Hi, we need a small self-driving patrol robot for parks, campuses and industrial estates. It drives the paths on its own, measures the air, sends the readings home over the mobile network and can light up, warn and talk to people. Three pilot customers are waiting, so getting the first units into their hands matters more than polish. After that, plan for 20 a year. I'd like the build cost near $15,000 each, and we can't carry a big tooling bill. The usual job shops can do moulding, casting, machining, sheet metal, welding, printing, extrusion, rubber, coating and circuit boards for us, and there are catalogue suppliers for the rest.

It has to last 8 hours on a charge at about 150 W average. Our chargers are for 25.6 V packs. It should do 5 km/h, climb a 15% slope and stay put there with the power off. It must turn round in one sweep on a 3 m path and keep 50 mm clear underneath. To get through gates and into a van, keep it within 1 m long, 750 mm wide and 1 m high, and 80 kg empty. It has to see all round, day and night, with cameras at least 750 mm up.

On the roof it carries up to 10 kg of instruments. The first two are our dust and gas sensors, each a 70 x 76 x 46 mm box on 24 V and CAN, and they need outside air. People will lean on the thing, so allow 100 N on the roof or on whatever stands highest. It lives outdoors, so the electronics need IP54. Anyone must be able to stop it with a button, and that has to work even if the software has hung.

**Design reasoning**

## What the paths ask of it

The pieces add up to about 92 kg: sprung body 62, wheels 4 x 1.9, front forks 2 x 3.8, front carriers 2 x 2.6, rear carriers with forks 2 x 4.4, wires 1. With 10 kg of instruments that is 102 kg, or 1,000 N, and about 250 N a wheel. I size everything for that, not for the 80 kg wished for.

- Slope: 1,000 N x 0.148 = 148 N, plus about 20 N of rolling drag. On four 200 mm wheels that is 4.2 N m each.
- Energy: 150 W x 8 h = 1,200 Wh.
- Leaning: 100 N at the very top, 296 mm above the roof, gives 30 N m at the roof.

## Layout, and what loses

| Question | Chosen | Rejected, and why |
|---|---|---|
| Turning | Front pair steered ±45° | Skid steering: scrubbing the tyres round takes 0.8 x 250 N x 280 / 382 = 147 N at each rim, or 14.7 N m. The motors are rated at 7 and peak at 15. |
| Uneven ground | Each wheel sprung | Rigid frame: a raised paving edge lifts one wheel, which then neither drives nor brakes. |
| Steering drive | Motor beside the kingpin, with a belt | Motor on top of the kingpin: there are 118 mm between tyre and deck, and the motor alone is 117 long. |
| Battery | 60 Ah, 1,536 Wh | 50 Ah: 1,280 Wh, so each patrol would use 94% of it. |
| Body | Folded sheet | Moulded shell: moulds at an assumed $40,000 add $2,000 to each of the first 20 robots. |

The battery lies low between the axles, under a flat deck at 320 mm. Electronics stand on the deck inside a gasketed shell, cooled by two filtered fans. The lidar sits on the roof, and a mast lifts four cameras to 853 mm and above.

## Wheels that drive, brake and spring

Bought hub motors need no gearbox or chain. They give 7 N m rated against the 4.2 needed, and 160 rpm, which is 6 km/h. Each has a 15 N m spring-applied brake. Together they hold 4 x 15 / 0.1 = 600 N against 148.

Each wheel hangs in a 6 mm steel fork under a milled carrier, which slides on two 16 mm rods 105 mm inboard. The bushes stand 114 mm apart, so each pair takes 0.92 of the wheel load. With a threefold shock that is 345 N a bush. At most 37 mm from the rod's support, this bends the rod to 345 x 37 / 402 = 32 MPa.

Two springs of about 8.5 N/mm, pressed 10 mm, carry 170 N a corner. The sprung body with instruments needs 72 x 9.81 / 4 = 177 N, so it sits 0.4 mm lower. Travel is 12 mm up and 9 down, ended by rubber.

A tie plate joins the rod feet of left and right wheels. The wheels' overturning moments meet in it as tension, about 250 x 105 / 172 = 153 N.

## Steering under a low deck

Turning a standing tyre takes about 0.8 x 250 N x 55 mm / 4 = 2.8 N m. The gear motor gives 5.5 N m, which a 20:40 belt raises to 10.4 after losses. The kingpin runs in a pair of angular-contact bearings. It is stainless 304, because a magnet in its end tells the angle sensor where it points.

Belt tension is 130 N a run, since more overloads the gear motor's bearings. Both runs stay tight up to 2 x 130 N x 31.8 mm = 8.3 N m at the kingpin. Beyond that the slack run goes loose, so the controller must cap the motor's current below it.

At 45° the inner rear wheel runs on a 560 mm radius, and the outer front corner sweeps 1.32 m.

## A mast that people lean on

The mast's four screws pass through the roof into two aluminium beams 70 mm apart. Leaning puts 29.6 N m / 70 mm = 423 N on one of them. With the instruments' weight at the middle of the same beam, the moment is 212 N x 193 mm + 98 N x 456 mm / 4 = 52 N m. Over a section modulus of 740 mm³ that is 70 MPa, where 6061-T6 yields at about 240.

## Materials and processes at 20 a year

| Pieces | Material | Process | What it asks of the shape |
|---|---|---|---|
| Frame | S235 tube 30 x 30, 6 mm plates | Sawn, laser-cut, welded | Square cuts; rod holes reamed after welding |
| Forks | S235, 6 mm | Laser, bend, weld | Two halves, as the U is too deep for the brake |
| Carriers | 6061 | Milled | Pockets open from below |
| Kingpins, guide rods | Stainless 304, hardened shaft steel | Turned, ground | Stepped diameters |
| Skirts, deck, shell | 5052, mostly 2 mm | Laser, bend; some welded | Flat facets, 2 mm inner radius |
| Upper frame | Slotted 20 mm aluminium bar | Sawn, drilled | Straight lengths |
| Mast, lidar pedestal | 6061 | Sawn tube, turned | Round |
| Lamp pods, hood, mast head, guards | PA12 | Printed | Free shapes, inserts for threads |
| Air sensor hoods | Stainless 304, 1 mm | Laser, bend, weld | Pierced ends for outside air |
| Shell seals | EPDM foam | Laser | Flat; mostly 1.5 mm, squeezed to 1 |

Nothing here needs a mould. That serves the cost aim and gets the pilots built sooner.

## Stopping without software

Each flank has a button with two normally closed contacts. One contact of each button, in series, feeds the coil of one of two contactors, which are in series too. The contactors' auxiliary contacts enable the motor drivers and feed the brakes. One press takes off the torque and closes the brakes, while computer and radio stay on. A key switch on the tail lifts the brakes for pushing. With a flat battery, a hex key in each axle end does it.

## Bought parts, cables and rain

Bought: hub motors, wheel drivers, gear motors, battery, computer, 5G router, lidar, scanner, cameras, lamps and aerials. Two boards are our own: power distribution and vehicle controller. Peak draw is 65 A behind a 70 A fuse.

Wheel leads plug into sealed sockets under the deck, so a wheel module comes out with the shell shut. Inside, looms are tied to two slotted bars. Most shell seams lap a strap or flange with foam between. The battery bay is vented and drained, and the pack is sealed on its own.

## Building and servicing

Frame, floor, battery drawer and bulkheads go first, then four wheel modules from the sides, with their rods pushed up from below. Deck, electronics, skirts and upper frame follow, then tail, nose, roof and mast. The flanks, each with its stop button, and the lower side panels close it last, and the flanks bare the plugs again when removed. The battery draws out to the left after the side panel, two screws and its three plugs.

## Against the brief

- **Size:** met. 856 x 656 x 900 mm over screw heads, against 1,000 x 750 x 1,000, and no more than 686 wide with the wheels at full lock.
- **80 kg:** missed, at about 92 kg. The steel frame and four braked hubs are the price of cheap, quick parts. Losing 12 kg would take a lighter frame and lighter hubs, at more cost and a later start: can you accept 92 kg instead?
- **5 km/h, 15% slope, holding there:** met by the ratings: 6 km/h, 7 N m against 4.2, 600 N against 148.
- **3 m path:** met, 2.63 m.
- **50 mm clearance:** met by the solid parts, of which the forks reach lowest, at 80 mm. The front hub leads hang lower, by estimate at 70 mm, and at 58 with the springs fully pressed: to be tested.
- **8 hours, 150 W:** to be tested. The pack allows 192 W, but the electronics at full current take 5.2 A x 25.6 V = 133 W, and level driving 20 N x 1.39 m/s = 28 W before losses. That is 161 W, so the average over a patrol must be measured.
- **25.6 V:** met by the 25.6 V pack. Its charging socket works only with a pilot pin in the plug, and is wired for 10 A: do your chargers suit?
- **Cameras 750 mm up:** met by the four on the mast, 853 mm at the lowest. The depth camera in the nose, at 485 mm, is extra.
- **All-round sight:** to be tested by day and night. The four cameras on the mast see by heat as well as by light, each 95° wide, and so span 4 x 95 = 380°. Day cameras on three sides would leave those without pictures at night, as the headlamps shine ahead, and infrared lamps would need openings of their own in the mast head. The four draw 4 x 1.5 = 6 W out of the computer's 60 W, which the 133 W above include. A trial must show what they make out at night and what the signal tower hides from them. The lidar works in the dark, but the mast hides about 9° from it, and the signal tower and sensor housings hide some more.
- **10 kg of instruments:** met for the load in springs and beams; the roof sheet between the beams is to be tested. Only the first two instruments have mounts, under pierced hoods that let outside air in, and leads for 24 V and CAN.
- **100 N leaning:** met in the beams; the roof sheet between them, the printed mast head and the brackets under the uprights are to be tested.
- **IP54:** to be tested on the shell. Missed at the depth camera, whose own case has no rating. One rated IP54 or better must replace it before release, and may need a new seat, a larger window and the loudspeakers set further apart. The hub and steering motors, headlamps, mast cameras, stop buttons, isolator, charging socket, signal tower and aerials name no rating either, and must be ordered to IP54 or better.
- **Stop button:** met for working without software. Each flank has one, as a single button would be out of reach from the other side. The right one sits toward the tail and the left one toward the nose, each 428 - 143 = 285 mm from its end of the robot. A trial must show that people at nose and tail can reach one too.
- **Driving itself, reporting, lighting, warning and talking:** not shown. The lidar, 5G router, lamps, signal tower, loudspeakers and microphones are in the model; the software isn't, and has to be proved on real paths.
- **$15,000:** not costed; quotes for all parts must be added up first. Folded sheet, printed parts, slotted bar and catalogue drives serve it; four thermal cameras don't.

Still open: the springs have no damper, and each wheel needs one if the body keeps bouncing on rough paths. The steering motors' current and belt need a trial at full load.

Changes required before release are not yet in the model: it still has the unrated depth camera and the other parts without a rating.

design.py (build123d, millimetres) builds the pieces and their assembly, and ends with product, the parts list, where each made piece names the folder of its shop programs. Part 1 of 5:

FILE: design.py
"""Outdoor environmental patrol robot: four sprung hub wheels, the front pair steered, under a folded aluminium body.
The nose points to -y and the robot's left is +x. Body panels have their origin on the ground between the wheels."""
import math
from collections import defaultdict
from functools import cache

from build123d import *


UP, DOWN, LEFT, RIGHT, FRONT, BACK = (0, 0, 1), (0, 0, -1), (1, 0, 0), (-1, 0, 0), (0, -1, 0), (0, 1, 0)
BOTH = (-1, 1)
ON, UNDER = (Align.CENTER, Align.CENTER, Align.MIN), (Align.CENTER, Align.CENTER, Align.MAX)
PITCH = {3: 0.5, 4: 0.7, 5: 0.8, 6: 1, 8: 1.25, 12: 1.75}
CLEAR = {3: 3.4, 4: 4.5, 5: 5.5, 6: 6.6, 8: 9}
CLINCH_HOLE, RIVET_HOLE = {3: 4.2, 4: 5.4, 5: 6.4}, {4: 6, 5: 7}
SEAL_WASHER = {4: 0.8, 5: 1}
SHEET, BEND, SEAM = 2, 2, 0.3  # body sheet, inner radius, half the gap between panels

# Skirt
SKIRT_X, SKIRT_Y, FACET_X, FACET_Y = 325, 425, 223, 368
DECK, ARCH, HEM = 320, 190, 95
PANEL_Y, PANEL_FOOT_Y, PANEL_LOW = 195, 168, 100
FACET_FOOT = 0.35  # share of the corner facet that reaches down to the hem
VENT_LONG, VENT_WIDE, VENT_Z = 200, 8, (210, 235, 260)
SONAR_X, SONAR_Z, SONAR_FACET, SONAR_D = 88, 178, 0.4, 18
WING_SCREW_Y, SKIRT_SCREW_X, SKIRT_SCREW_Z = (208, 341), 92, 307
DECK_LIP = 24

# Shell
GASKET_T, GASKET, MAST_GASKET = 1.5, 1, 1.2  # as cut; squeezed foam; squeezed rubber
SHELL_LOW = DECK + GASKET
FLANK_X, SHELL_Y, SEAM_Y = 296, 280, 224
RIM, SHOULDER, TOP, TOP_X, TOP_Y = 340, 569, 600, 265, 289
NOSE_X, NOSE_Y, CHIN, BROW = 241, 371, 411, 534
TAIL_Y, TAIL_LOW = 392, 425
EAVE_X, TAIL_EAVE_Y, TAIL_TAB_Y = 253, 362, 254  # flanges inside the shell
EAVE_SEAL_T, EAVE_SEAL_H, NOSE_GASKET_T = 8, 10, 3  # foam as cut
CORNER_SQUEEZE = 1.5  # flank and tail cheek press at most so far into the corner gasket
NOTCH_X, NOTCH_Z = 32, 404
POD_X, POD_Z, POD_D, POD_TIP_D, POD_LONG, LENS_D, POD_PCD = 200, 491, 81, 78, 38, 52, 68
LAMP_D, LAMP_LONG = 56, 34
GRILLE_X, GRILLE_PITCH, GRILLE_COLUMNS, GRILLE_HOLE = 92, 10, 9, 3
CAMERA_W, CAMERA_H, CAMERA_DEEP, CAMERA_Y, CAMERA_Z, CAMERA_TILT, CAMERA_SCREWS = 90, 25, 25, 379, 485, 25, 45
WINDOW_Z = CAMERA_Z + 4.2
MOUNT_Y, MOUNT_T = 350, 3  # plate behind the nose
SCANNER_Y, SCANNER_W, SCANNER_H = 337, 50, 70
HOOD_WALL, HOOD_PLAY, HOOD_GLAND_Z = 3, 0.2, 364
SILL_Z, SILL_LEG, SILL_Y, SEAM_SCREW = 332, 22, 275, 11
FLANK_SCREW_Z, NOSE_SCREW_Z, TAIL_SCREW_Y, SILL_SCREW_Y = (438, 549), (357, 438, 549), 266, (-127, 160)
STOP_Y, STOP_Z = 143, 503
HATCH_W, HATCH_H, HATCH_Z, TAIL_FITTING_X = 250, 140, 512, 185  # service panel, isolator, charging socket and brake key
COWL = (62, 92, 24)  # over the service panel's slots

# Roof
ROOF_T, ROOF_X, ROOF_FRONT, ROOF_BACK = 3, 260, 285, 394
ROOF_LOW = TOP + GASKET
ROOF = ROOF_LOW + ROOF_T
ROOF_SCREW_Y = (-181, -45, 91, 227, 345)
LIDAR_Y, LIDAR_D, LIDAR_H, LIDAR_DOWEL, LIDAR_LEAD = -207, 96, 72, 40, 28
PEDESTAL_D, PEDESTAL_H, PEDESTAL_BORE, PEDESTAL_TOP, PEDESTAL_PCD, CAP_D, CAP_H = 148, 51, 120, 8, 134, 150, 23
MAST_Y, MAST_D, MAST_WALL, MAST_TOP, FOOT_W, FOOT_T, FOOT_SCREWS, FOOT_BORE = 150, 58, 3, 820, 90, 6, 70, 46
HEAD_W, HEAD_CUT, HEAD_H, HEAD_WALL, SPIGOT, SPIGOT_BORE = 114, 20, 66, 3, 24, 38
MEMBRANE, O_RING_D, O_RING_T, O_RING_Z = (23, 58, 0.3), 48, 2, -19.5  # seals of the mast head
LEAD_IN, LEAD_IN_ANGLE, LEAD_IN_R = 3, 20, 0.5  # the mast's mouth for that O-ring, ISO 3601-2
UNDERCUT_W, UNDERCUT_DEEP = 5.5, 0.8  # in the mast's bore: the O-ring passes the screw holes unsqueezed
EYE_Z, SIDE_EYE_Z, EYE_D, EYE_BOX, EYE_DEEP = 49, 33, 20, 24, 14
BOX_X, BOX_Y, BOX_W, BOX_H, BOX_R, BOX_T = 153.5, 176.5, 137, 94, 45, 1
BOX_HOLES = ((1, 2, 4), (1, 3, 5, 6), (2, 3, 4, 5, 6), (2,), (1, 2, 5, 6), (1, 2, 3, 4), (1, 3, 4, 5, 6))  # rows pierced in each column, from the shoulder inward
BOX_HOLE_X, BOX_HOLE_Z, BOX_HOLE_PITCH, BOX_HOLE_D = 44, 75, (15, 11.5), 4
BOX_GLAND_X, BOX_LEAD_Y = 48, -21
TOWER_AT, TOWER_D, TOWER_H, TOWER_POLE, TOWER_BASE, TOWER_TIER = (-171, 270), 40, 278, 33, 146, 42
WHIP_AT, WHIP_H, RADOME_AT, RADOME_W, RADOME_H = (28, 258), 112, (0, -12), 126, 18
STUD_D = 16  # M16 x 1.5 of glands, aerials and signal tower

# Wheel modules: the origin on the ground under the wheel, +x inboard
TRACK, WHEELBASE, WHEEL_D, TYRE_W, HUB_D = 520, 560, 200, 55, 144
AXLE_Z, AXLE_END = WHEEL_D / 2, 59
FORK_T, FORK_X, FORK_W, FORK_LOW, FORK_TOP, FORK_BEND, AXLE_FLAT = 6, 40, 62, 80, 214, 8, 10
FORK_SCREWS, FORK_PILOT = (24, 44), 16
CARRIER_LOW, CARRIER_TOP, CARRIER_END, CARRIER_R = 224, 266, 122, 12
CARRIER_OUTLINE = ((-39, 24), (-22, 37), (60, 62), (CARRIER_END, 62))
SIDE_POCKET, MIDDLE_POCKET, POCKET_R, POCKET_FLOOR = (60, 40, 56, 24), (66, 0, 66, 36), 11, 6  # x, y, length and width of the lightening pockets
REAR_STEP_X, REAR_STEP, SERVO_NOTCH_X, SERVO_NOTCH_D = 26, 18, 133, 48
ROD_X, ROD_Y, ROD_D, ROD_SPIGOT, BUSH_D, DROOP, BUMP = 105, 45, 16, 12, 18, 9, 12
GUIDE_LOW, GUIDE_TOP, BUSH_LONG, WIPER_D, WIPER_W = 158, 296, 15, 22, 4  # the bushes stand further apart than the wheel stands from the rods
GUIDE_D, GUIDE_FOOT_D, GUIDE_NECK_D, GUIDE_BORE, TIGHT = 25, 28, 24.6, 17, 0.04
SPRING_D, SPRING_WIRE, SPRING_COILS, SPRING_FREE = 32, 3, 4, 56  # 8.5 N/mm each
BUMP_X, BUMP_D, BUMP_SEAT, DROOP_T = 74, 24, 3, 3  # rubber stops
STRIP_T, KEEPER_REACH, LEAD_TIE_X = 2.5, 22, 80  # rod keepers and lead brackets
KINGPIN_D, BEARING_D, BEARING_W, SEAL_D, SEAL_W, CLIP_T, CLIP_GROOVE, SPACER_D = 25, 52, 15, 35, 7, 2, 55, 32  # 7205 pair
FLANGE_D, FLANGE_T, LOCKNUT_H, KEY_W, KEY_LONG = 72, 8, 7, 8, 16
STEER, STOP_ANGLE, STOP_R, DOWEL_HOLE, STOP_SLOT = 45, 48, 32, 3.98, 5
BELT_PITCH, BELT_TEETH, BELT_W, SMALL_TEETH, LARGE_TEETH, BELT_LAND = 5, 85, 15, 20, 40, 0.57  # HTD 425-5M
SERVO_X, SERVO_D, SERVO_LONG, SERVO_FACE, SERVO_PCD, SERVO_PILOT = 136.57, 42, 117, 254, 32, 25
BRACKET_T, TONGUE_X, TONGUE_W, CLAMP_X, SLACKEN, TIGHTEN = 5, 47, 46, (58, 84), 5, 2  # the servo's slide and its travel each way
JACK_Y, JACK_Z, JACK_GAP, JACK_LONG = 35, 238, 6, 16  # screws that tension the belt
PULLEY_H, SERVO_HUB_D, MAGNET_SEAT, GUARD_T = 18, 23, 3, 2  # pulleys and belt guard
SENSOR_D, SENSOR_H, SENSOR_EARS = 44, 6.5, 54  # steering angle sensor
BEARING_SEAT, JOURNAL_D, PULLEY_SEAT, KEYWAY_W = BEARING_D - 0.02, KINGPIN_D + 0.01, KINGPIN_D - 0.02, KEY_W - 0.03  # M7, k5, g6 and P9
SERVO_SHAFT, SERVO_KEY = 12, 4
CLIP_Z = CARRIER_TOP - BEARING_W - CLIP_T
PULLEY_Z = CARRIER_TOP + CLIP_T
LOCKNUT_Z = PULLEY_Z + PULLEY_H
KINGPIN_TOP = LOCKNUT_Z + LOCKNUT_H + 1
BELT_Z, SENSOR_Z = PULLEY_Z + PULLEY_H / 2, KINGPIN_TOP + 1

# Frames
TUBE, TUBE_WALL, TUBE_R, PLATE = 30, 1.5, 3, 6
RAIL_WALL = 2.5  # the corner plates and hangers bring the wheel loads into this wall
RAIL_X, CROSS_Y, FRAME_LOW = 75, 150, 100
TIE_Z = GUIDE_LOW - DROOP - DROOP_T - PLATE
FRAME_TOP = DECK - SHEET
POST_X = SKIRT_X - SHEET - TUBE / 2
RAIL_Y = SKIRT_Y - SHEET - PLATE
ROD_LOW, ROD_TOP = TIE_Z + PLATE, FRAME_TOP - PLATE
FLOOR_T = 3
FLOOR = FRAME_LOW + TUBE + FLOOR_T
BATTERY, STRAP_X, STRAP_W, STRAP_FOOT, PAD_T, PAD_GAP = (380, 200, 140), 140, 40, 24, 5, 3.5
TRAY_TONGUE, HANDLE_X, HANDLE_H, END_STOP_Y, END_STOP_H = 116, 286, 62, (66, 92), 26  # battery tray
BAR, BAR_X, BAR_FRONT, BAR_BACK, BEAM_Y, BEAM_SCREW_X = 20, 238, -235, 386, (-67, 115, 185), 136
BAR_TOP, RAIL_EDGE, PACKER_T = TOP - SHEET, BAR_X + BAR / 2, SHEET + GASKET
BAR_SLOT, BAR_CORE = ((3.1, 10), (3.1, 8.2), (5.5, 8.2), (5.5, 6.5), (2.6, 3.6)), 4.2  # half of a slot of the 20 x 20 profile, slot 6
SEAT_DEEP = 7  # counterbores in the roof rails
CLEAT, CLEAT_HOLE, CLEAT_T = 28, 18, 3  # corner bracket

# On the deck
SOCKET_Y, HUB_SOCKET_X, SERVO_SOCKET_X, SENSOR_SOCKET_X = 185, 34, 125, 170  # the wheel modules plug in under the deck
HUB_STUD_D, HUB_SOCKET_H, M12_SOCKET_H = 20, 22, 14
DRIVER_Y, DRIVER = 233, (130, 48, 30)
TRAY, BUFFER_Y, BUFFER_H = (180, 270), 115, 15
TRAY_Z = DECK + BUFFER_H + SHEET
COMPUTER_AT, COMPUTER = (-28, 0), (70, 210, 110)
ROUTER_AT, ROUTER = (42, 36), (44, 132, 95)
IMU_AT, IMU = (42, -90), (36, 36, 22)
CONTROLLER_AT, CONTROLLER = (-185, -47), (140, 160)
POWER_AT, POWER = (184, -62), (160, 136)
POWER_STUDS = {"J1": ("BAT", (56, 46)), "J2": ("BAT", (30, 46)), "J9": ("DRIVE", (46, 4)), "J10": ("GND", (58, -30))}  # its M5 terminals
FUSE_X, DRIVER_FUSE_Y, FUSE_POSTS = 10, (-24, -50), ((26, 60), (10, 20), (10, -37))  # posts take the push on the fuses
CONTACTOR_AT, CONTACTOR = ((150, 50), (206, 50)), (46, 42, 50)
FUSE_AT, FUSE_BOX, GROMMET_AT = (185, 112), (64, 26, 16), ((252, 95), (252, 40))
FAN_AT, FAN, FAN_T, FAN_SCREWS = (-150, 90), 80, 25, 71.5
BOARD_T, BOARD_Z, BOARD_INSET = 1.6, FRAME_TOP + 10, 5
LOOM_Z, LOOM_T, LOOM_W, LOOM_PITCH = 420, 3, 26, 10  # bars that the cables are tied to
VOLTS, HUB_CABLE, SIGNAL_CABLE, LAMP_CABLE, SENSOR_CABLE = 25.6, 6.5, 5, 4, 4
USB_CABLE = 3
EAR, EAR_T = 14, 3  # mounting ears of bought boxes


def at(point, out=UP, x=None):
    """A place whose z axis points along out."""
    return Plane(origin=point, z_dir=out, x_dir=x or (LEFT if abs(tuple(out)[0]) < 1e-9 else Vector(UP).cross(Vector(out)))).location


def grid(place, dx, dy):
    return [place * Pos(x, y) for x in sorted({-dx / 2, dx / 2}) for y in sorted({-dy / 2, dy / 2})]


def ring(place, diameter, count, start=45):
    return [place * Rot(Z=start + 360 * k / count) * Pos(diameter / 2, 0) for k in range(count)]


def within(place, places):
    return [place * p for p in places]


def behind(places, depth):
    """The same places on the far side of a wall, facing the other way."""
    return [p * Pos(Z=-depth) * Rot(X=180) for p in places]


def facet_point(side, end, share, z):
    return side * (FACET_X + share * (SKIRT_X - FACET_X)), end * (SKIRT_Y - share * (SKIRT_Y - FACET_Y)), z


def ears(place, size):
    return grid(place * Pos(Z=EAR_T), 0, size[1] + EAR)


# Where units sit
CORNERS = {f"{end} {side}": Pos(x * TRACK / 2, y * WHEELBASE / 2) * Rot(Z=90 + 90 * x) for end, y in (("front", -1), ("rear", 1)) for side, x in (("right", -1), ("left", 1))}
SONARS = [at((s * SONAR_X, -SKIRT_Y, SONAR_Z), FRONT) for s in BOTH] + [at(facet_point(s, -1, SONAR_FACET, SONAR_Z), (s * (SKIRT_Y - FACET_Y), FACET_X - SKIRT_X, 0)) for s in BOTH]
PODS = [at((s * POD_X, -NOSE_Y, POD_Z), FRONT) for s in BOTH]
CAMERA = at((0, -CAMERA_Y, CAMERA_Z), FRONT) * Rot(X=CAMERA_TILT)
SPEAKERS = [at((s * GRILLE_X, -MOUNT_Y, POD_Z), FRONT) for s in BOTH]
STOP_BUTTONS = {s: at((s * FLANK_X, -s * STOP_Y, STOP_Z), (s, 0, 0)) for s in BOTH}  # right toward the tail, left toward the nose
HATCH = at((0, TAIL_Y + GASKET + SHEET, HATCH_Z), BACK)
ISOLATOR, CHARGE_SOCKET = (at((TAIL_FITTING_X, TAIL_Y, HATCH_Z + z), BACK) for z in (30, -45))
BRAKE_KEY = at((-TAIL_FITTING_X, TAIL_Y, HATCH_Z + 30), BACK)
SCANNER, PEDESTAL, MAST, HEAD = Pos(0, -SCANNER_Y, DECK), Pos(0, LIDAR_Y, ROOF), Pos(0, MAST_Y, ROOF + MAST_GASKET), Pos(0, MAST_Y, MAST_TOP)
BOXES = [Pos(s * BOX_X, BOX_Y, ROOF) * Rot(Z=90 - 90 * s) for s in BOTH]
BOX_BASES = [Pos(s * BOX_X, BOX_Y, ROOF) for s in BOTH]
LIDAR_GLAND = at((0, LIDAR_Y + LIDAR_LEAD, ROOF_LOW), DOWN)  # its cap is tightened from under the roof
BOX_GLANDS = [base * Pos(-s * BOX_GLAND_X, BOX_LEAD_Y) for s, base in zip(BOTH, BOX_BASES)]
MAST_GROMMET, GROMMET_WAYS = Pos(0, MAST_Y, ROOF), ring(Pos(), 18, 5, 270)
TOWER, WHIP, RADOME = (Pos(*p, ROOF) for p in (TOWER_AT, WHIP_AT, RADOME_AT))
EYES = [Rot(Z=a) * Pos(0, HEAD_WALL - HEAD_W / 2, (SIDE_EYE_Z if a else EYE_Z) - EYE_BOX / 2) for a in (0, 90, 180, 270)]
HUB_SOCKETS = [at((s * HUB_SOCKET_X, e * SOCKET_Y, FRAME_TOP), DOWN) for e in BOTH for s in BOTH]
SERVO_SOCKETS, SENSOR_SOCKETS = ([at((s * x, -SOCKET_Y, FRAME_TOP), DOWN) for s in BOTH] for x in (SERVO_SOCKET_X, SENSOR_SOCKET_X))
SONAR_GLAND, GROMMETS = Pos(0, -SOCKET_Y, DECK), [Pos(*p, DECK) for p in GROMMET_AT]
HOOD_GLAND = at((0, SHEET + 2 * HOOD_WALL - SHELL_Y, HOOD_GLAND_Z), BACK)
DRIVERS = [Pos(0, e * DRIVER_Y, DECK) for e in BOTH]
CONTACTORS = [Pos(*p, DECK) for p in CONTACTOR_AT]
TRAY_UNITS = [(Pos(*p, TRAY_Z), size) for p, size in ((COMPUTER_AT, COMPUTER), (ROUTER_AT, ROUTER), (IMU_AT, IMU))]

# Screws: each place is the face under the head, z pointing out
FLANK_TO_SILL = {s: [at((s * FLANK_X, y, SILL_Z), (s, 0, 0)) for y in (SEAM_SCREW - SEAM_Y, *SILL_SCREW_Y, TAIL_SCREW_Y)] for s in BOTH}
FLANK_TO_STRAP = {s: [at((s * FLANK_X, SEAM_SCREW - SEAM_Y, z), (s, 0, 0)) for z in FLANK_SCREW_Z] for s in BOTH}
FLANK_TO_TAIL = {s: [at((s * FLANK_X, TAIL_SCREW_Y, z), (s, 0, 0)) for z in FLANK_SCREW_Z] for s in BOTH}
NOSE_TO_STRAP = {s: [at((s * FLANK_X, -SEAM_SCREW - SEAM_Y, z), (s, 0, 0)) for z in NOSE_SCREW_Z] for s in BOTH}
NOSE_TO_SILL = {s: [at((s * FLANK_X, -SEAM_SCREW - SEAM_Y, SILL_Z), (s, 0, 0))] for s in BOTH}
SILL_TO_DECK = {s: [at((s * (FLANK_X - 16), y, SHELL_LOW + SHEET)) for y in (-185, -40, 110, 195)] for s in BOTH}
FOOT_TO_DECK = {e: [at((s * x, e * (SHELL_Y - 14), SHELL_LOW + SHEET)) for s in BOTH for x in (125, 215)] for e in BOTH}  # nose and tail
SHELL_TO_DECK = [p for s in BOTH for p in SILL_TO_DECK[s] + FOOT_TO_DECK[s]]
MOUNT_SCREWS = [at((x, -NOSE_Y, z), FRONT) for x, z in ((-100, 515), (100, 515), (0, 429))]
CLIP_SCREWS = [at((s * 177, -NOSE_Y, 429), FRONT) for s in BOTH]
POD_SCREWS = behind(ring(Pos(), POD_PCD, 3, 270), SHEET)
DEPTH_SCREWS = behind(grid(CAMERA, CAMERA_SCREWS, 0), CAMERA_DEEP + 17)
SPEAKER_SCREWS = behind(grid(Pos(), 56, 0), MOUNT_T)
WING_SCREWS = {e: [at((s * SKIRT_X, e * y, SKIRT_SCREW_Z), (s, 0, 0)) for s in BOTH for y in WING_SCREW_Y] for e in BOTH}
BUMPER_SCREWS = {e: [at((s * SKIRT_SCREW_X, e * SKIRT_Y, SKIRT_SCREW_Z), (0, e, 0)) for s in BOTH] for e in BOTH}
SIDE_SCREW_Y, PANEL_SCREW_Z, DECK_SCREW_AT = 120, 266, (175, 342)
PANEL_SCREWS = [at((SKIRT_X, e * y, z), LEFT) for e in BOTH for y, z in ((CROSS_Y, PANEL_SCREW_Z), (SIDE_SCREW_Y, FRAME_LOW + TUBE / 2))]
DECK_SCREWS = [p for x, y in (DECK_SCREW_AT, (RAIL_X, DECK_SCREW_AT[1])) for p in grid(Pos(Z=DECK), 2 * x, 2 * y)]
LEDGE_SCREWS = grid(Pos(Z=DECK), 2 * POST_X, 2 * SIDE_SCREW_Y)
FLOOR_SCREW_X, BULKHEAD_SCREW_X = (-240, 0, 240), (40, 180)
FLOOR_SCREWS = [at((x, e * CROSS_Y, FLOOR)) for x in FLOOR_SCREW_X for e in BOTH]
BULKHEAD_SCREWS = [at((s * x, CROSS_Y + TUBE / 2 + SHEET, z), BACK) for s in BOTH for x, z in zip(BULKHEAD_SCREW_X, (FRAME_TOP - TUBE / 2, FRAME_LOW + TUBE / 2))]
STRAP_SCREWS = grid(Pos(Z=SHEET), 0, BATTERY[1] + 34)
CLEAT_SCREWS = grid(Pos(Z=DECK + CLEAT_T), 2 * (BAR_X - BAR / 2 - CLEAT_HOLE), 2 * CROSS_Y)
DRIVER_SCREWS = grid(Pos(Z=EAR_T), 2 * RAIL_X, 30)
BUFFERS = grid(Pos(Z=DECK), 2 * RAIL_X, 2 * BUFFER_Y)
SCANNER_SCREWS = behind(grid(Pos(), 40, 0), SHEET)
SWITCHGEAR_SCREWS = [p for c in CONTACTORS for p in ears(c, CONTACTOR)] + grid(Pos(*FUSE_AT, DECK + EAR_T), FUSE_BOX[0] + EAR, 0)
CONTROLLER_HOLES = [Pos(s * (CONTROLLER[0] / 2 - BOARD_INSET), k * (CONTROLLER[1] / 2 - BOARD_INSET)) for s in BOTH for k in (-1, 0, 1)]
POWER_HOLES = grid(Pos(), *(size - 2 * BOARD_INSET for size in POWER)) + [Pos(*p) for p in FUSE_POSTS]
BOARD_POSTS = within(Pos(*CONTROLLER_AT, FRAME_TOP), CONTROLLER_HOLES) + within(Pos(*POWER_AT, FRAME_TOP), POWER_HOLES)
HATCH_SCREWS = grid(HATCH, HATCH_W - 16, HATCH_H - 16)
EAVE_SCREWS = {s: [at((s * BAR_X, y, ROOF)) for y in ROOF_SCREW_Y] for s in BOTH}
ROOF_TO_NOSE = grid(Pos(0, -236, ROOF), 380, 0)
ROOF_TO_TAIL = grid(Pos(0, 374, ROOF), 260, 0)
ROOF_TO_BEAM = grid(Pos(0, BEAM_Y[0], ROOF), 2 * BEAM_SCREW_X, 0)
MAST_SCREWS = grid(Pos(Z=FOOT_T), FOOT_SCREWS, FOOT_SCREWS)
PEDESTAL_SCREWS = behind(ring(Pos(), PEDESTAL_PCD, 4), 0)
CAP_SCREWS = ring(Pos(), PEDESTAL_PCD, 4)
PEDESTAL_WEEP = at((0, PEDESTAL_D / 2, 3), BACK)
SPIGOT_SCREWS = [Rot(Z=a) * at((0, MAST_D / 2, -SPIGOT / 2), BACK) for a in (0, -90)]
LID_SCREWS = grid(Pos(Z=HEAD_H), 60, HEAD_W - 14)
EYE_SCREWS = grid(Pos(0, EYE_DEEP / 2, 2), EYE_BOX + 8, 0)
BOX_SCREWS = [at((s * BOX_W / 2, e * 54, 10), (s, 0, 0)) for s in BOTH for e in BOTH]
BASE_SCREWS = grid(Pos(Z=BOX_T), 108, 76)
AIR_SENSOR = (70, 76, 46)
FORK_BOLTS = behind(grid(Pos(Z=FORK_TOP), *FORK_SCREWS), FORK_T)
RODS = grid(Pos(ROD_X, 0), 0, 2 * ROD_Y)
KEEPER_TAP = grid(Pos(ROD_X + KEEPER_REACH, 0), 0, 2 * ROD_Y)
BUMP_SEATS = grid(Pos(BUMP_X, 0, CARRIER_TOP), 0, 2 * ROD_Y)
CLAMP_SCREWS = [at((x, 0, SERVO_FACE - POCKET_FLOOR), DOWN) for x in CLAMP_X]
JACK_TAP = [at((CARRIER_END + JACK_GAP + BRACKET_T, s * JACK_Y, JACK_Z), LEFT) for s in BOTH]
GUARD_TAP = grid(Pos(40, 0, CARRIER_TOP), 0, 80)
SENSOR_SCREWS = grid(Pos(Z=EAR_T), SENSOR_EARS, 0)
STOP_PIN_AT = Pos(-STOP_R, 0, FORK_TOP)


# Features that many pieces share
def bores(places, d, depth=12):
    """Plain holes from each place inward."""
    with Locations(*[p * Pos(Z=1) for p in places]):
        Cylinder(d / 2, depth + 1, align=UNDER, mode=Mode.SUBTRACT)


def blind_threads(places, size, depth):
    """Tapped holes, drilled three pitches deeper than the thread."""
    core, deep = size - PITCH[size], depth + 3 * PITCH[size]
    bores(places, size, depth)
    bores(places, core, deep)
    with Locations(*behind(places, deep)):
        Cone(core / 2, 0, 0.3 * core, align=ON, mode=Mode.SUBTRACT)


def countersinks(places, size, depth):
    """For ISO 10642 heads."""
    bores(places, CLEAR[size], depth)
    with Locations(*behind(places, 0)):
        Cone(1.12 * size, 0, 1.12 * size, align=ON, mode=Mode.SUBTRACT)


def spun(*profile):
    """Revolves (radius, z) points about z."""
    revolve(Face(Wire.make_polygon([(r, 0, z) for r, z in profile])), Axis.Z)


def block(x0, x1, y0, y1, z0, z1, mode=Mode.ADD):
    with Locations(((x0 + x1) / 2, (y0 + y1) / 2, (z0 + z1) / 2)):
        Box(abs(x1 - x0), abs(y1 - y0), abs(z1 - z0), mode=mode)


def drum(d, z0, z1, x=0, y=0, mode=Mode.ADD):
    with Locations((x, y, (z0 + z1) / 2)):
        Cylinder(d / 2, abs(z1 - z0), mode=mode)


def hexagon(flats, z0, z1, mode=Mode.ADD):
    with BuildSketch(Plane.XY.offset(z0)) as outline:
        RegularPolygon(flats / 2, 6, major_radius=False)
    extrude(outline.sketch, z1 - z0, mode=mode)


def windows(places, long, wide, radius=None, depth=12):
    """Slots, or openings with round corners, from each place inward."""
    with BuildSketch(*[Plane(p * Pos(Z=1)) for p in places]) as outline:
        RectangleRounded(long, wide, radius) if radius else SlotOverall(long, wide)
    extrude(outline.sketch, -depth - 1, mode=Mode.SUBTRACT)


def sides(outline):
    return list(zip(outline, outline[1:] + outline[:1]))


def on_outline(outline, a, b):
    return any(all((p - c).length + (p - d).length - (c - d).length < 1e-6 for p in (a, b)) for c, d in sides(outline))


def inward(outline, a, b):
    """The way from the edge a-b into a flat outline."""
    face = Face(Wire.make_polygon(outline))
    way = face.normal_at().cross(b - a).normalized()
    return way if face.is_inside((a + b) / 2 + way * 0.2) else -way


def folded(facets, out, t=SHEET, r=BEND, welded_to=()):
    """Folded sheet through the outlines of its outer face; out is the side that the first facet looks to.
    Each facet is bent from the first earlier one that shares an edge. Other shared edges are left open for a corner weld."""
    facets, others = ([[Vector(p) for p in f] for f in group] for group in (facets, welded_to))
    faces = [Face(Wire.make_polygon(f)) for f in facets]
    normals = [faces[0].normal_at() * math.copysign(1, faces[0].normal_at().dot(Vector(out)))]

    def trim(k, a, b, way, depth):
        faces[k] = faces[k].cut(Face(Wire.make_polygon([a - way * t, b - way * t, b + way * depth, a + way * depth]))).faces().sort_by(SortBy.AREA)[-1]

    bends, run_out = [], 25
    for k in range(1, len(facets)):
        j, a, b = next((j, a, b) for j in range(k) for a, b in sides(facets[k]) if on_outline(facets[j], a, b))
        along, u, v = (b - a).normalized(), inward(facets[j], a, b), inward(facets[k], a, b)
        turn = (-u).get_signed_angle(v, along)
        normals.append(normals[j].rotate(Axis((0, 0, 0), along), turn))
        radius = r + t if v.dot(normals[j]) < 0 else -r
        back = abs(radius * math.tan(math.radians(turn / 2)))
        trim(k, a - along * run_out, b + along * run_out, v, back)
        trim(j, a, b, u, back)
        for end, way in ((a, -along), (b, along)):
            corner = any((end - p).length < 1e-6 for p in facets[j])
            trim(j, end, end + way * (run_out if corner else 1.5 * t), u, back if corner else back + t)  # bend relief
        bends.append((j, k, a, along, u, v, turn, radius, back))
    for k, facet in enumerate(facets):
        for a, b in sides(facet):
            for j, other in enumerate(facets + others):
                if j != k and not any({j, k} == {bend[0], bend[1]} for bend in bends) and on_outline(other, a, b):
                    way, along = inward(facet, a, b), (b - a).normalized()
                    trim(k, a - along * t, b + along * t, way, t / math.tan(math.radians(way.get_angle(inward(other, a, b)) / 2)) + 0.02)
    solids = [Solid.extrude(face, -normal * t) for face, normal in zip(faces, normals)]
    for j, k, a, along, u, v, turn, radius, back in bends:
        spans = [[(Vector(p) - a).dot(along) for p in faces[i].vertices() if abs((Vector(p) - a).dot(way) - back) < 1e-4] for i, way in ((j, u), (k, v))]
        p, q = (a + u * back + along * s for s in (max(map(min, spans)), min(map(max, spans))))
        section = Face(Wire.make_polygon([p, q, q - normals[j] * t, p - normals[j] * t]))
        solids.append(Solid.revolve(section, abs(turn), Axis(p - normals[j] * radius, along * math.copysign(1, turn))))
    add(solids[0].fuse(*solids[1:], tol=1e-5) if bends else solids[0])


def channel(profile, y0, y1):
    """Facets of a section of (x, z) points that runs along y."""
    return [[(x0, y0, z0), (x1, y0, z1), (x1, y1, z1), (x0, y1, z0)] for (x0, z0), (x1, z1) in zip(profile, profile[1:])]


def across(*stations):
    """Facets that span the body between (half width, y, z) stations."""
    return [[(-x0, y0, z0), (x0, y0, z0), (x1, y1, z1), (-x1, y1, z1)] for (x0, y0, z0), (x1, y1, z1) in zip(stations, stations[1:])]


def handed(facets, side):
    return [[(side * x, y, z) for x, y, z in facet] for facet in facets]


# Skirt
def end_skirt(end):
    facets = across((FACET_X, end * SKIRT_Y, HEM), (FACET_X, end * SKIRT_Y, DECK))
    for s in BOTH:
        facets.append([facet_point(s, end, share, z) for share, z in ((0, HEM), (FACET_FOOT, HEM), (0.96, ARCH), (1, ARCH), (1, DECK), (0, DECK))])
        facets.append([(s * SKIRT_X, end * y, z) for y, z in ((FACET_Y, ARCH), (FACET_Y, DECK), (PANEL_Y + SEAM, DECK), (PANEL_Y + SEAM, ARCH))])
    folded(facets, (0, end, 0))
    bores(WING_SCREWS[end] + BUMPER_SCREWS[end], 6)
    windows([at((0, end * SKIRT_Y, z), (0, end, 0)) for z in VENT_Z], VENT_LONG, VENT_WIDE)


@cache
def make_front_skirt():
    with BuildPart() as skirt:
        end_skirt(-1)
        bores(SONARS, SONAR_D + 0.4)
    return skirt.part


@cache
def make_rear_skirt():
    with BuildPart() as skirt:
        end_skirt(1)
    return skirt.part


@cache
def make_side_panel():
    half = ((PANEL_FOOT_Y, PANEL_LOW), (PANEL_Y - SEAM, ARCH), (PANEL_Y - SEAM, DECK))
    with BuildPart() as panel:
        with BuildSketch(Plane.YZ.offset(SKIRT_X - SHEET)):
            Polygon(*half, *[(-y, z) for y, z in half[::-1]], align=None)
        extrude(amount=SHEET)
        bores(PANEL_SCREWS, 6)
    return panel.part


@cache
def make_deck():
    x, y, corner = SKIRT_X - SHEET, SKIRT_Y - SHEET - SEAM, FACET_Y - SHEET
    lip = (PANEL_Y + 2, FACET_Y - 8)
    quarter = [(x - SEAM, lip[0] - 2), (x, lip[0] - 2), (x, corner), (FACET_X - 1, y)]
    half = [(a, -b) for a, b in quarter[::-1]] + quarter
    top = [(a, b, DECK) for a, b in half] + [(-a, -b, DECK) for a, b in half]
    lips = [facet for s in BOTH for e in BOTH for facet in channel([(s * x, DECK), (s * x, DECK - DECK_LIP)], e * lip[0], e * lip[1])]
    with BuildPart() as deck:
        folded([top, *lips], UP)
        bores(WING_SCREWS[-1] + WING_SCREWS[1], CLINCH_HOLE[5])
        bores(DECK_SCREWS + LEDGE_SCREWS + CLEAT_SCREWS, 6)
        bores(BUFFERS + [p for d in DRIVERS for p in within(d, DRIVER_SCREWS)], 5)
        bores(SHELL_TO_DECK + SWITCHGEAR_SCREWS + grid(Pos(*FAN_AT, DECK), FAN_SCREWS, FAN_SCREWS), CLINCH_HOLE[4])
        bores(behind(BOARD_POSTS, 0), CLINCH_HOLE[3])
        bores(within(SCANNER, SCANNER_SCREWS), CLEAR[3])
        bores(HUB_SOCKETS, HUB_STUD_D + 0.3)
        bores([SONAR_GLAND, *SERVO_SOCKETS, *SENSOR_SOCKETS], STUD_D + 0.3)
        bores(GROMMETS, 25)
        bores(grid(Pos(Z=DECK), 2 * BAR_X, 2 * CROSS_Y - TUBE - 12), 3)  # condensation weeps into the bay, clear of the pack
        bores([Pos(*FAN_AT, DECK)], FAN - 14)
    return deck.part


# Shell
NOSE = across((FLANK_X, -SHELL_Y, SHELL_LOW), (FLANK_X, -SHELL_Y, RIM), (NOSE_X, -NOSE_Y, CHIN), (NOSE_X, -NOSE_Y, BROW), (TOP_X, -TOP_Y, TOP), (TOP_X, -SEAM_Y - SEAM, TOP))
NOSE_CHEEK = [
    [(FLANK_X, -SHELL_Y, RIM), (NOSE_X, -NOSE_Y, CHIN), (NOSE_X, -NOSE_Y, BROW), (FLANK_X, -SHELL_Y, SHOULDER)],
    [(FLANK_X, -SEAM_Y - SEAM, RIM), (FLANK_X, -SHELL_Y, RIM), (FLANK_X, -SHELL_Y, SHOULDER), (FLANK_X, -SEAM_Y - SEAM, SHOULDER)],
    [(FLANK_X, -SHELL_Y, SHOULDER), (NOSE_X, -NOSE_Y, BROW), (TOP_X, -TOP_Y, TOP)],
    [(FLANK_X, -SEAM_Y - SEAM, SHOULDER), (FLANK_X, -SHELL_Y, SHOULDER), (TOP_X, -TOP_Y, TOP), (TOP_X, -SEAM_Y - SEAM, TOP)]]


def lap(inset):
    """The flank's section, moved inward, as (x, z) points."""
    mitre = inset * math.tan(math.pi / 8)
    return [(FLANK_X - inset, RIM + 4), (FLANK_X - inset, SHOULDER - mitre), (TOP_X - mitre, TOP - inset), (RAIL_EDGE + EAVE_SEAL_T, TOP - inset)]


LAP = SHEET + GASKET  # sills, straps and tail lie so far inside the flanks
(TAIL_X, TAB_LOW), (_, LAP_Z) = lap(LAP)[:2]
LAP_TOP, FOOT_Y = LAP_Z + TAIL_X - TOP_X, SHELL_Y - SILL_LEG
TAIL = across((TAIL_X, SHELL_Y, SHELL_LOW), (TAIL_X, SHELL_Y, RIM), (TOP_X, TAIL_Y, TAIL_LOW), (TOP_X, TAIL_Y, TOP)) + across((RAIL_EDGE, TAIL_Y, TOP), (RAIL_EDGE, TAIL_EAVE_Y, TOP))
TAIL_CHEEK = [
    [(TAIL_X, SHELL_Y, RIM), (TOP_X, TAIL_Y, TAIL_LOW), (TOP_X, TAIL_Y, LAP_TOP), (TAIL_X, SHELL_Y, LAP_Z)],
    [(TAIL_X, y, z) for y, z in ((SHELL_Y, RIM), (SHELL_Y - 4, TAB_LOW), (TAIL_TAB_Y, TAB_LOW), (TAIL_TAB_Y, LAP_Z - 4), (SHELL_Y - 1, LAP_Z - 4), (SHELL_Y, LAP_Z))],
    [(TAIL_X, SHELL_Y, LAP_Z), (TOP_X, TAIL_Y, LAP_TOP), (TOP_X, SHELL_Y, LAP_TOP)]]


def shell_foot(end, half):
    """The flange on which nose or tail stands."""
    side = [(half, SHELL_Y), *[(TAIL_X, SHELL_Y - SHEET - BEND)] * (half > TAIL_X), (TAIL_X, FOOT_Y)]
    return [(s * x, end * y, SHELL_LOW) for s in BOTH for x, y in side[::s]]


@cache
def make_nose():
    with BuildPart() as nose:
        folded([*NOSE, shell_foot(-1, FLANK_X)], FRONT, welded_to=NOSE_CHEEK + handed(NOSE_CHEEK, -1))
        chin = Vector(0, SHELL_Y - NOSE_Y, CHIN - RIM).normalized()
        with Locations(at(Vector(0, -SHELL_Y, RIM) + chin * ((NOTCH_Z - RIM) / chin.Z), chin)):
            Box(2 * NOTCH_X, 60, 140, align=UNDER, mode=Mode.SUBTRACT)  # notch for the scanner
        with BuildSketch(Plane.XZ.offset(NOSE_Y)):
            with Locations(*[(s * GRILLE_X, POD_Z) for s in BOTH]), GridLocations(GRILLE_PITCH, GRILLE_PITCH, GRILLE_COLUMNS, 3):
                Circle(GRILLE_HOLE / 2)
            with Locations((0, WINDOW_Z)):
                RectangleRounded(CAMERA_W + 2, CAMERA_H + 5, 13)
        extrude(amount=-SHEET, mode=Mode.SUBTRACT)
        bores(PODS, 20)
        bores([p for pod in PODS for p in within(pod, POD_SCREWS)], CLEAR[3], SHEET)
        bores(MOUNT_SCREWS + CLIP_SCREWS, CLEAR[4], SHEET)
        bores(ROOF_TO_NOSE, CLINCH_HOLE[4])
        bores(FOOT_TO_DECK[-1], 5)
        bores(within(PEDESTAL, CAP_SCREWS), 14)  # room for the pedestal's screw heads
    return nose.part


@cache
def make_nose_cheek(side):
    with BuildPart() as cheek:
        folded(handed(NOSE_CHEEK, side), (side, 0, 0), welded_to=NOSE)
        bores(NOSE_TO_STRAP[side], CLEAR[4])
    return cheek.part


@cache
def make_rim_return():
    with BuildPart() as band:  # carries the nose's rim round the corner, under the cheek
        block(FLANK_X - SHEET, FLANK_X, SHEET - SHELL_Y, -SEAM_Y - SEAM, SHELL_LOW, RIM - 2 * SEAM)
        bores(NOSE_TO_SILL[1], CLEAR[4])
    return band.part


@cache
def make_nose_gasket():
    with BuildPart() as gasket:  # hugs the depth camera, and is squeezed by the loudspeakers' rims
        with BuildSketch(Plane.XZ.offset(NOSE_Y - SHEET)):
            with Locations((0, POD_Z)):
                RectangleRounded(2 * GRILLE_X + GRILLE_COLUMNS * GRILLE_PITCH + 6, 34, 4)
                with GridLocations(2 * GRILLE_X, 0, 2, 1):
                    SlotOverall(54, 24, mode=Mode.SUBTRACT)
            with Locations((0, WINDOW_Z + 1.2)):
                RectangleRounded(CAMERA_W + 20, CAMERA_H + 24, 6)
                RectangleRounded(CAMERA_W - 1.5, CAMERA_H + 1, 12.8, mode=Mode.SUBTRACT)
        extrude(amount=-NOSE_GASKET_T)
    return gasket.part


@cache
def make_flank(side):
    front, back = SEAM - SEAM_Y, TAIL_Y - LAP
    facets = channel([(FLANK_X, SHELL_LOW), (FLANK_X, SHOULDER)], front, SHELL_Y)
    facets.append([(FLANK_X, front, SHOULDER), (FLANK_X, SHELL_Y, SHOULDER), (TOP_X + 2, back, TOP - 2), (TOP_X, back, TOP), (TOP_X, front, TOP)])
    facets += channel([(TOP_X, TOP), (EAVE_X, TOP)], front, back)
    with BuildPart() as flank:
        folded(handed(facets, side), (side, 0, 0))
        bores(FLANK_TO_SILL[side] + FLANK_TO_STRAP[side] + FLANK_TO_TAIL[side], CLEAR[4])
        bores([STOP_BUTTONS[side]], 22.3)  # IEC 60947-5-1 panel hole
    return flank.part


@cache
def make_tail():
    with BuildPart() as tail:
        corner = [(TAIL_X, SHELL_Y, RIM), (TOP_X, TAIL_Y, TAIL_LOW), (TOP_X, TAIL_Y, TOP), (TAIL_X, SHELL_Y, SHOULDER)]
        folded([*TAIL, shell_foot(1, TAIL_X)], BACK, welded_to=[corner, *handed([corner], -1)])
        windows([HATCH], HATCH_W - 36, HATCH_H - 36, 10)
        bores(HATCH_SCREWS + ROOF_TO_TAIL, CLINCH_HOLE[4])
        bores([ISOLATOR, CHARGE_SOCKET, BRAKE_KEY], 22.3)
        bores(FOOT_TO_DECK[1], 5)
    return tail.part


@cache
def make_tail_cheek(side):
    with BuildPart() as cheek:
        folded(handed(TAIL_CHEEK, side), (side, 0, 0), welded_to=TAIL)
        bores(FLANK_TO_TAIL[side], CLINCH_HOLE[4])
    return cheek.part


@cache
def make_service_panel():
    with BuildPart() as panel:
        with BuildSketch():
            RectangleRounded(HATCH_W, HATCH_H, 6)
            with GridLocations(0, 8, 1, 8):
                SlotOverall(COWL[0] - 8, 4, mode=Mode.SUBTRACT)
        extrude(amount=-SHEET)
        bores(within(HATCH.inverse(), HATCH_SCREWS) + grid(Pos(), FAN_SCREWS, FAN_SCREWS), CLEAR[4])
    return panel.part


@cache
def make_rain_cowl():
    wide, high, deep = COWL
    top, wall = 38, 2.5
    with BuildPart() as cowl:  # open only downward
        for inset, mode in ((0, Mode.ADD), (wall, Mode.SUBTRACT)):
            with BuildSketch(Plane.YZ):
                Polygon((top - high, 0), (top - 2 * inset, 0), (top - 12 - inset, deep - inset), (top - high, deep - inset), align=None)
            extrude(amount=wide / 2 - inset, both=True, mode=mode)
    return cowl.part


@cache
def make_panel_gasket():
    with BuildPart() as gasket:
        with BuildSketch(Plane.XY.offset(-SHEET)):
            RectangleRounded(HATCH_W, HATCH_H, 6)
            RectangleRounded(HATCH_W - 36, HATCH_H - 36, 10, mode=Mode.SUBTRACT)
        extrude(amount=-GASKET_T)
        bores(within(HATCH.inverse(), HATCH_SCREWS), CLEAR[4])
    return gasket.part


@cache
def make_shell_gasket():
    with BuildPart() as gasket:  # under sills, nose and tail
        with BuildSketch(Plane.XY.offset(DECK)):
            RectangleRounded(2 * (TAIL_X + GASKET), 2 * SHELL_Y, 2)
            RectangleRounded(2 * (TAIL_X - SILL_LEG), 2 * FOOT_Y, 5, mode=Mode.SUBTRACT)
        extrude(amount=GASKET_T)
        bores(SHELL_TO_DECK, CLEAR[4])
    return gasket.part


@cache
def make_sill(side):
    half = [(FOOT_Y - SEAM, SHELL_LOW), (SILL_Y, SHELL_LOW + SHEET), (SILL_Y, SHELL_LOW + SILL_LEG)]
    wall = [(TAIL_X, e * y, z) for e in BOTH for y, z in half[::e]]
    with BuildPart() as sill:
        folded(handed([wall, *channel([(TAIL_X, SHELL_LOW), (TAIL_X - SILL_LEG, SHELL_LOW)], -half[0][0], half[0][0])], side), (side, 0, 0))
        bores(FLANK_TO_SILL[side] + NOSE_TO_SILL[side], CLINCH_HOLE[4])
        bores(SILL_TO_DECK[side], 5)
    return sill.part


STRAP_HOLES = [at((FLANK_X, e * SEAM_SCREW, z), LEFT) for e in BOTH for z in NOSE_SCREW_Z]  # one pattern serves both sides


@cache
def make_seam_strap():
    with BuildPart() as strap:  # backs the seam up over the shoulder
        folded(channel(lap(LAP), -2 * SEAM_SCREW, 2 * SEAM_SCREW), LEFT)
        bores(STRAP_HOLES, CLINCH_HOLE[4])
    return strap.part


@cache
def make_seam_gasket():
    with BuildPart() as gasket:
        folded(channel(lap(LAP - GASKET_T), -2 * SEAM_SCREW, 2 * SEAM_SCREW), LEFT, GASKET_T, SHEET + BEND)
        bores(STRAP_HOLES, CLEAR[4])
    return gasket.part


@cache
def make_flank_gasket():
    with BuildPart() as gasket:  # along the sill and up the tail
        with BuildSketch(Plane.YZ.offset(TAIL_X)):
            Polygon((SHEET + BEND - SHELL_Y, SHELL_LOW), (SHELL_Y, SHELL_LOW), (SHELL_Y, LAP_Z), (TAIL_TAB_Y, LAP_Z), (TAIL_TAB_Y, TAB_LOW), (SHEET + BEND - SHELL_Y, TAB_LOW), align=None)
        extrude(amount=GASKET_T)
        bores(FLANK_TO_SILL[1] + NOSE_TO_SILL[1] + FLANK_TO_TAIL[1], CLEAR[4])
    return gasket.part


@cache
def make_shoulder_gasket():
    with BuildPart() as gasket:  # between the tail cheek's top and the flank's point
        with BuildSketch():
            Polygon((0, 0), (38, 0), (2, 102), (0, 102), align=None)
        extrude(amount=GASKET_T / 2, both=True)
    return gasket.part


@cache
def make_corner_gasket():
    inner, outer, low, top = RAIL_EDGE + EAVE_SEAL_T, TOP_X - SHEET + CORNER_SQUEEZE, TOP - EAVE_SEAL_H, TOP - SHEET + CORNER_SQUEEZE
    with BuildPart() as gasket:  # plugs the tail's corner under the flank's point, from the eave seal to the shoulder gasket
        with BuildSketch(Plane.XZ):
            Polygon((inner, low), (outer, low), (outer, LAP_TOP - SHEET), (TOP_X + CORNER_SQUEEZE, top - SHEET), (TOP_X - GASKET, top), (inner, top), align=None)
        extrude(amount=EAVE_SEAL_T / 2, both=True)
    return gasket.part


@cache
def make_eave_seal():
    with BuildPart() as seal:  # on the roof rail, under the roof's overhang; the flank's edge presses into it
        block(-EAVE_SEAL_T / 2, EAVE_SEAL_T / 2, -SEAM_Y - SEAM, TAIL_Y - SHEET, ROOF_LOW - EAVE_SEAL_H, ROOF_LOW)
    return seal.part


@cache
def make_eave_packer():
    with BuildPart() as strip:  # brings the roof rail level with nose and tail
        block(-BAR / 2, BAR / 2, -SEAM_Y, TAIL_EAVE_Y - SEAM, BAR_TOP, TOP)
        bores([Pos(0, y, TOP) for y in ROOF_SCREW_Y], 5)
    return strip.part


@cache
def make_lamp_pod():
    bore = LAMP_D / 2 + 0.2
    with BuildPart() as pod:
        spun((bore + 0.6, 0), (POD_D / 2, 0), (POD_TIP_D / 2, POD_LONG), (LENS_D / 2 + 1, POD_LONG), (LENS_D / 2, POD_LONG - 1), (LENS_D / 2, LAMP_LONG), (bore, LAMP_LONG), (bore, 0.6))
        fillet(pod.edges().filter_by(GeomType.CIRCLE).group_by(Axis.Z)[-1].sort_by(SortBy.RADIUS)[-1], 2)
        bores(POD_SCREWS, 4, SHEET + 8)  # for M3 inserts
    return pod.part

@cache
def make_camera_mount():
    with BuildPart() as mount:
        with BuildSketch(Plane.XZ.offset(MOUNT_Y)):
            with Locations((0, POD_Z + 6)):
                RectangleRounded(2 * GRILLE_X + 76, 50, 5)
            with Locations((0, POD_Z - 35)):
                RectangleRounded(24, 70, 5)
        extrude(amount=-MOUNT_T)
        with Locations(*behind(MOUNT_SCREWS, SHEET)):
            Cylinder(6, NOSE_Y - SHEET - MOUNT_Y, align=ON)
        with Locations(CAMERA * Pos(Z=-CAMERA_DEEP)):
            Box(CAMERA_W, CAMERA_H - 3, 17, align=UNDER)  # tilted seat
        bores(MOUNT_SCREWS, 5, SHEET + 10)  # for M4 inserts
        bores(DEPTH_SCREWS, CLEAR[3], 17)
        bores([p for s in SPEAKERS for p in within(s, SPEAKER_SCREWS)], CLEAR[3], MOUNT_T)
        bores(SPEAKERS, 12)
        windows([CAMERA * Pos(Z=-CAMERA_DEEP)], 18, 12, 3, 22)  # way for the USB plug
    return mount.part


@cache
def make_chin_hood():
    slope = (CHIN - RIM) / (NOSE_Y - SHELL_Y)
    lift, wall, rim, low = SHEET * math.hypot(1, slope), HOOD_WALL, SHEET - SHELL_Y, SHELL_LOW + SHEET
    with BuildPart() as hood:  # shuts the shell behind the scanner
        with BuildSketch(Plane.YZ):
            Polygon((rim, low + BEND), (rim + BEND, low), (rim + 2 * wall, low), (rim + 2 * wall, CHIN), (5 - NOSE_Y, CHIN), (5 - NOSE_Y, CHIN + lift - 5 * slope), (rim, RIM + lift - SHEET * slope), align=None)
        extrude(amount=NOTCH_X + 4, both=True)
        block(-NOTCH_X, NOTCH_X, -NOSE_Y, rim + wall, DECK, CHIN - wall, Mode.SUBTRACT)
        block(HOOD_PLAY - NOTCH_X, NOTCH_X - HOOD_PLAY, rim + wall, rim + 2 * wall, SHELL_LOW, low)  # bridges the notch in the nose's foot, and squeezes the shell gasket
        bores([HOOD_GLAND], HUB_STUD_D + 0.4)
    return hood.part


# Roof
@cache
def make_roof():
    with BuildPart() as roof:
        with BuildSketch(Plane.XY.offset(ROOF_LOW)):
            with Locations((0, (ROOF_BACK - ROOF_FRONT) / 2)):
                RectangleRounded(2 * ROOF_X, ROOF_BACK + ROOF_FRONT, 5)
        extrude(amount=ROOF_T)
        bores(EAVE_SCREWS[-1] + EAVE_SCREWS[1] + ROOF_TO_NOSE + ROOF_TO_TAIL + ROOF_TO_BEAM, CLEAR[4])
        bores(within(PEDESTAL, CAP_SCREWS), CLEAR[5])
        bores(within(MAST, MAST_SCREWS), CLEAR[5])
        bores([MAST], SPIGOT_BORE)
        bores([TOWER, WHIP, RADOME, LIDAR_GLAND, *BOX_GLANDS], STUD_D + 0.3)
        bores([p for b in BOX_BASES for p in within(b, BASE_SCREWS)], CLINCH_HOLE[4])
        bores([p for b in BOX_BASES for p in ears(b, AIR_SENSOR)], CLINCH_HOLE[4])
    return roof.part


@cache
def make_roof_gasket():
    with BuildPart() as gasket:
        with BuildSketch(Plane.XY.offset(TOP)):
            half = ((ROOF_X - 2, 1 - ROOF_FRONT), (ROOF_X - 2, -SEAM_Y - SEAM), (RAIL_EDGE, -SEAM_Y - SEAM), (RAIL_EDGE, TAIL_Y - SHEET))
            Polygon(*half, *[(-x, y) for x, y in half[::-1]], align=None)
            with Locations((0, (TAIL_EAVE_Y - SEAM_Y) / 2)):
                RectangleRounded(BEAM_LONG, TAIL_EAVE_Y + SEAM_Y + 2, 5, mode=Mode.SUBTRACT)
        extrude(amount=GASKET_T)
        bores(EAVE_SCREWS[-1] + EAVE_SCREWS[1] + ROOF_TO_NOSE + ROOF_TO_TAIL, 5)
        bores(within(PEDESTAL, CAP_SCREWS), 14)
    return gasket.part


@cache
def make_lidar_pedestal():
    with BuildPart() as pedestal:
        Cylinder(PEDESTAL_D / 2, PEDESTAL_H, align=ON)
        drum(PEDESTAL_BORE, 0, PEDESTAL_H - PEDESTAL_TOP, mode=Mode.SUBTRACT)
        chamfer(pedestal.edges().filter_by(GeomType.CIRCLE).group_by(SortBy.RADIUS)[-1], 0.5)
        top = Pos(Z=PEDESTAL_H)
        bores([top], 6.8)  # 1/4-20 lidar screw
        bores(grid(top, 2 * LIDAR_DOWEL, 0), DOWEL_HOLE)
        bores([top * Pos(Y=LIDAR_LEAD)], 22)
        blind_threads(within(top, CAP_SCREWS), 4, 10)
        blind_threads(PEDESTAL_SCREWS, 5, 12)
        bores([PEDESTAL_WEEP], 4, PEDESTAL_D / 4)
    return pedestal.part


@cache
def make_pedestal_cap():
    with BuildPart() as cap:
        Cylinder(CAP_D / 2, CAP_H, align=ON)
        drum(LIDAR_D + 1, 0, CAP_H, mode=Mode.SUBTRACT)
        chamfer(cap.edges().filter_by(GeomType.CIRCLE), 0.5)
        countersinks(within(Pos(Z=CAP_H), CAP_SCREWS), 4, CAP_H)
    return cap.part


@cache
def make_mast_foot(thick=FOOT_T):
    with BuildPart() as foot:
        with BuildSketch():
            RectangleRounded(FOOT_W, FOOT_W, 8)
            Circle(FOOT_BORE / 2, mode=Mode.SUBTRACT)
        extrude(amount=thick)
        bores(MAST_SCREWS, 6)
    return foot.part


def make_mast_gasket():
    return make_mast_foot(GASKET_T)


MAST_LONG = MAST_TOP - ROOF - MAST_GASKET - FOOT_T


def mast_mouth(depth):
    """The mast's bore in (radius, z), from the top down to a depth: lead-in, land, and the undercut behind the screw holes."""
    r, slope = MAST_D / 2 - MAST_WALL, math.tan(math.radians(LEAD_IN_ANGLE))
    low, high = (SPIGOT_SCREWS[0].position.Z + s * UNDERCUT_W / 2 for s in BOTH)
    ramp = UNDERCUT_DEEP / slope
    return FilletPolyline((r + LEAD_IN * slope + LEAD_IN_R, 0), (r + LEAD_IN * slope, 0), (r, -LEAD_IN), (r, high + ramp),
                          (r + UNDERCUT_DEEP, high), (r + UNDERCUT_DEEP, low), (r, low - ramp), (r, -depth), radius=LEAD_IN_R)


@cache
def make_mast_tube():
    with BuildPart() as tube:
        with BuildSketch(Plane.XZ):
            with BuildLine():
                mouth = mast_mouth(MAST_LONG)  # masked from the powder coat; the O-ring goes in with silicone grease
                Polyline(mouth @ 0, (MAST_D / 2, 0), (MAST_D / 2, -MAST_LONG), mouth @ 1)
            make_face()
        revolve(axis=Axis.Z)
        bores(SPIGOT_SCREWS, CLEAR[4])
    return tube.part


def head_outline(inset=0):
    half, flat = HEAD_W / 2 - inset, HEAD_W / 2 - HEAD_CUT - inset * math.tan(math.pi / 8)
    with BuildSketch() as outline:
        Polygon(*[tuple(Vector(half, s * flat).rotate(Axis.Z, a))[:2] for a in (0, 90, 180, 270) for s in BOTH], align=None)
        fillet(outline.vertices(), 6 - inset)
    return outline.sketch


HEAD_RIM = HEAD_H - HEAD_WALL - GASKET
HEAD_VENTS = [Rot(Z=a) * at((0, (HEAD_CUT - HEAD_W) / math.sqrt(2), 32.8), FRONT) for a in (45, 135, 225, 315)]


@cache
def make_mast_head():
    with BuildPart() as head:
        extrude(head_outline(), HEAD_RIM)
        extrude(head_outline(HEAD_WALL).moved(Pos(Z=HEAD_WALL)), HEAD_RIM, mode=Mode.SUBTRACT)
        drum(MAST_D - 2 * MAST_WALL - 0.6, 0, -SPIGOT)
        chamfer(head.edges().group_by(Axis.Z)[0], 1)
        drum(SPIGOT_BORE, HEAD_WALL, -SPIGOT, mode=Mode.SUBTRACT)
        with BuildSketch(Plane.XY.offset(O_RING_Z)):
            Circle(MAST_D / 2)
            Circle(MAST_D / 2 - MAST_WALL - 0.78 * O_RING_T, mode=Mode.SUBTRACT)
        extrude(amount=0.7 * O_RING_T, both=True, mode=Mode.SUBTRACT)  # O-ring groove below the screws
        for eye in EYES:
            with Locations(*within(eye * Pos(0, -1.5, -2), EYE_SCREWS)):
                Box(9, EYE_DEEP - 2, eye.position.Z - 1, align=UNDER)  # camera seats
        with Locations(*behind(LID_SCREWS, HEAD_WALL + GASKET)):
            Cylinder(4.5, 14, align=ON)
        for eye in EYES:
            bores([eye * at((0, -HEAD_WALL, EYE_BOX / 2), FRONT)], EYE_D + 0.6, HEAD_WALL)
            bores(within(eye, EYE_SCREWS), 4, 10)
        bores(LID_SCREWS, 4, HEAD_WALL + 8)
        bores(SPIGOT_SCREWS, 5)
        windows([vent * Pos(Y=6.2 * k) for vent in HEAD_VENTS for k in range(-4, 5)], 18, 3, depth=HEAD_WALL + 0.5)
    return head.part


@cache
def make_head_lid():
    with BuildPart() as lid:
        extrude(head_outline(), -HEAD_WALL)
        chamfer(lid.edges().group_by(Axis.Z)[-1], 1)
        countersinks(within(Pos(Z=-HEAD_H), LID_SCREWS), 3, HEAD_WALL)
        bores(grid(Pos(), 36, 0), CLEAR[3])
        bores([Pos()], 20)
    return lid.part


@cache
def make_lid_gasket():
    with BuildPart() as gasket:
        extrude(head_outline(0.3), GASKET_T)
        windows([Pos(Z=GASKET_T)], HEAD_W - 24, HEAD_W - 24, 20)
        bores(within(Pos(Z=-HEAD_RIM), LID_SCREWS), CLEAR[3])
    return gasket.part


@cache
def make_vent_membrane():
    with BuildPart() as membrane:
        Box(*MEMBRANE, align=ON)
    return membrane.part


@cache
def make_housing_wrap():
    half = BOX_W / 2
    with BuildPart() as wrap:
        for inset, mode in ((0, Mode.ADD), (BOX_T, Mode.SUBTRACT)):
            extrude(housing_outline(inset), half - BOX_T, both=True, mode=mode)
        bores(BOX_SCREWS, CLEAR[3])
    return wrap.part


def housing_outline(inset=0):
    with BuildSketch(Plane.XZ) as outline:
        Rectangle(BOX_W - 2 * inset, BOX_H - inset, align=(Align.CENTER, Align.MIN))
        fillet(outline.vertices().group_by(Axis.Y)[-1].sort_by(Axis.X)[-1], BOX_R - inset)
        fillet(outline.vertices().group_by(Axis.Y)[-1].sort_by(Axis.X)[0], 2.5 - inset)
    return outline.sketch


@cache
def make_housing_end():
    with BuildPart() as end:
        extrude(housing_outline(), BOX_T / 2, both=True)
        bores([at((BOX_HOLE_X - column * BOX_HOLE_PITCH[0], 0, BOX_HOLE_Z - (row - 1) * BOX_HOLE_PITCH[1]), FRONT) for column, rows in enumerate(BOX_HOLES) for row in rows], BOX_HOLE_D)
    return end.part


@cache
def make_housing_top_plate():
    with BuildPart() as plate:
        with BuildSketch():
            RectangleRounded(72, 92, 4)
        extrude(amount=BOX_T)
    return plate.part


@cache
def make_housing_base():
    x, y = BOX_W / 2 - BOX_T, BOX_W / 2 - 5
    with BuildPart() as base:
        folded(channel([(-x, 18), (-x, 0), (x, 0), (x, 18)], -y, y), RIGHT, BOX_T, 1.5)
        bores(BOX_SCREWS, CLINCH_HOLE[3])
        bores(BASE_SCREWS + ears(Pos(), AIR_SENSOR), CLEAR[4])
        bores(grid(Pos(0, BOX_LEAD_Y, BOX_T), 2 * BOX_GLAND_X, 0), 24)  # the gland stands in the inner one
    return base.part


# Welded frame. A tube lies along x; its rivet nuts are (place, thread).
def nuts(face, size, *xs):
    return [(at(Vector(x, 0, 0) + Vector(face) * TUBE / 2, face), size) for x in xs]


def pairs(*xs):
    return [s * x for x in xs for s in BOTH]


STUB_X = (RAIL_X + POST_X) / 2
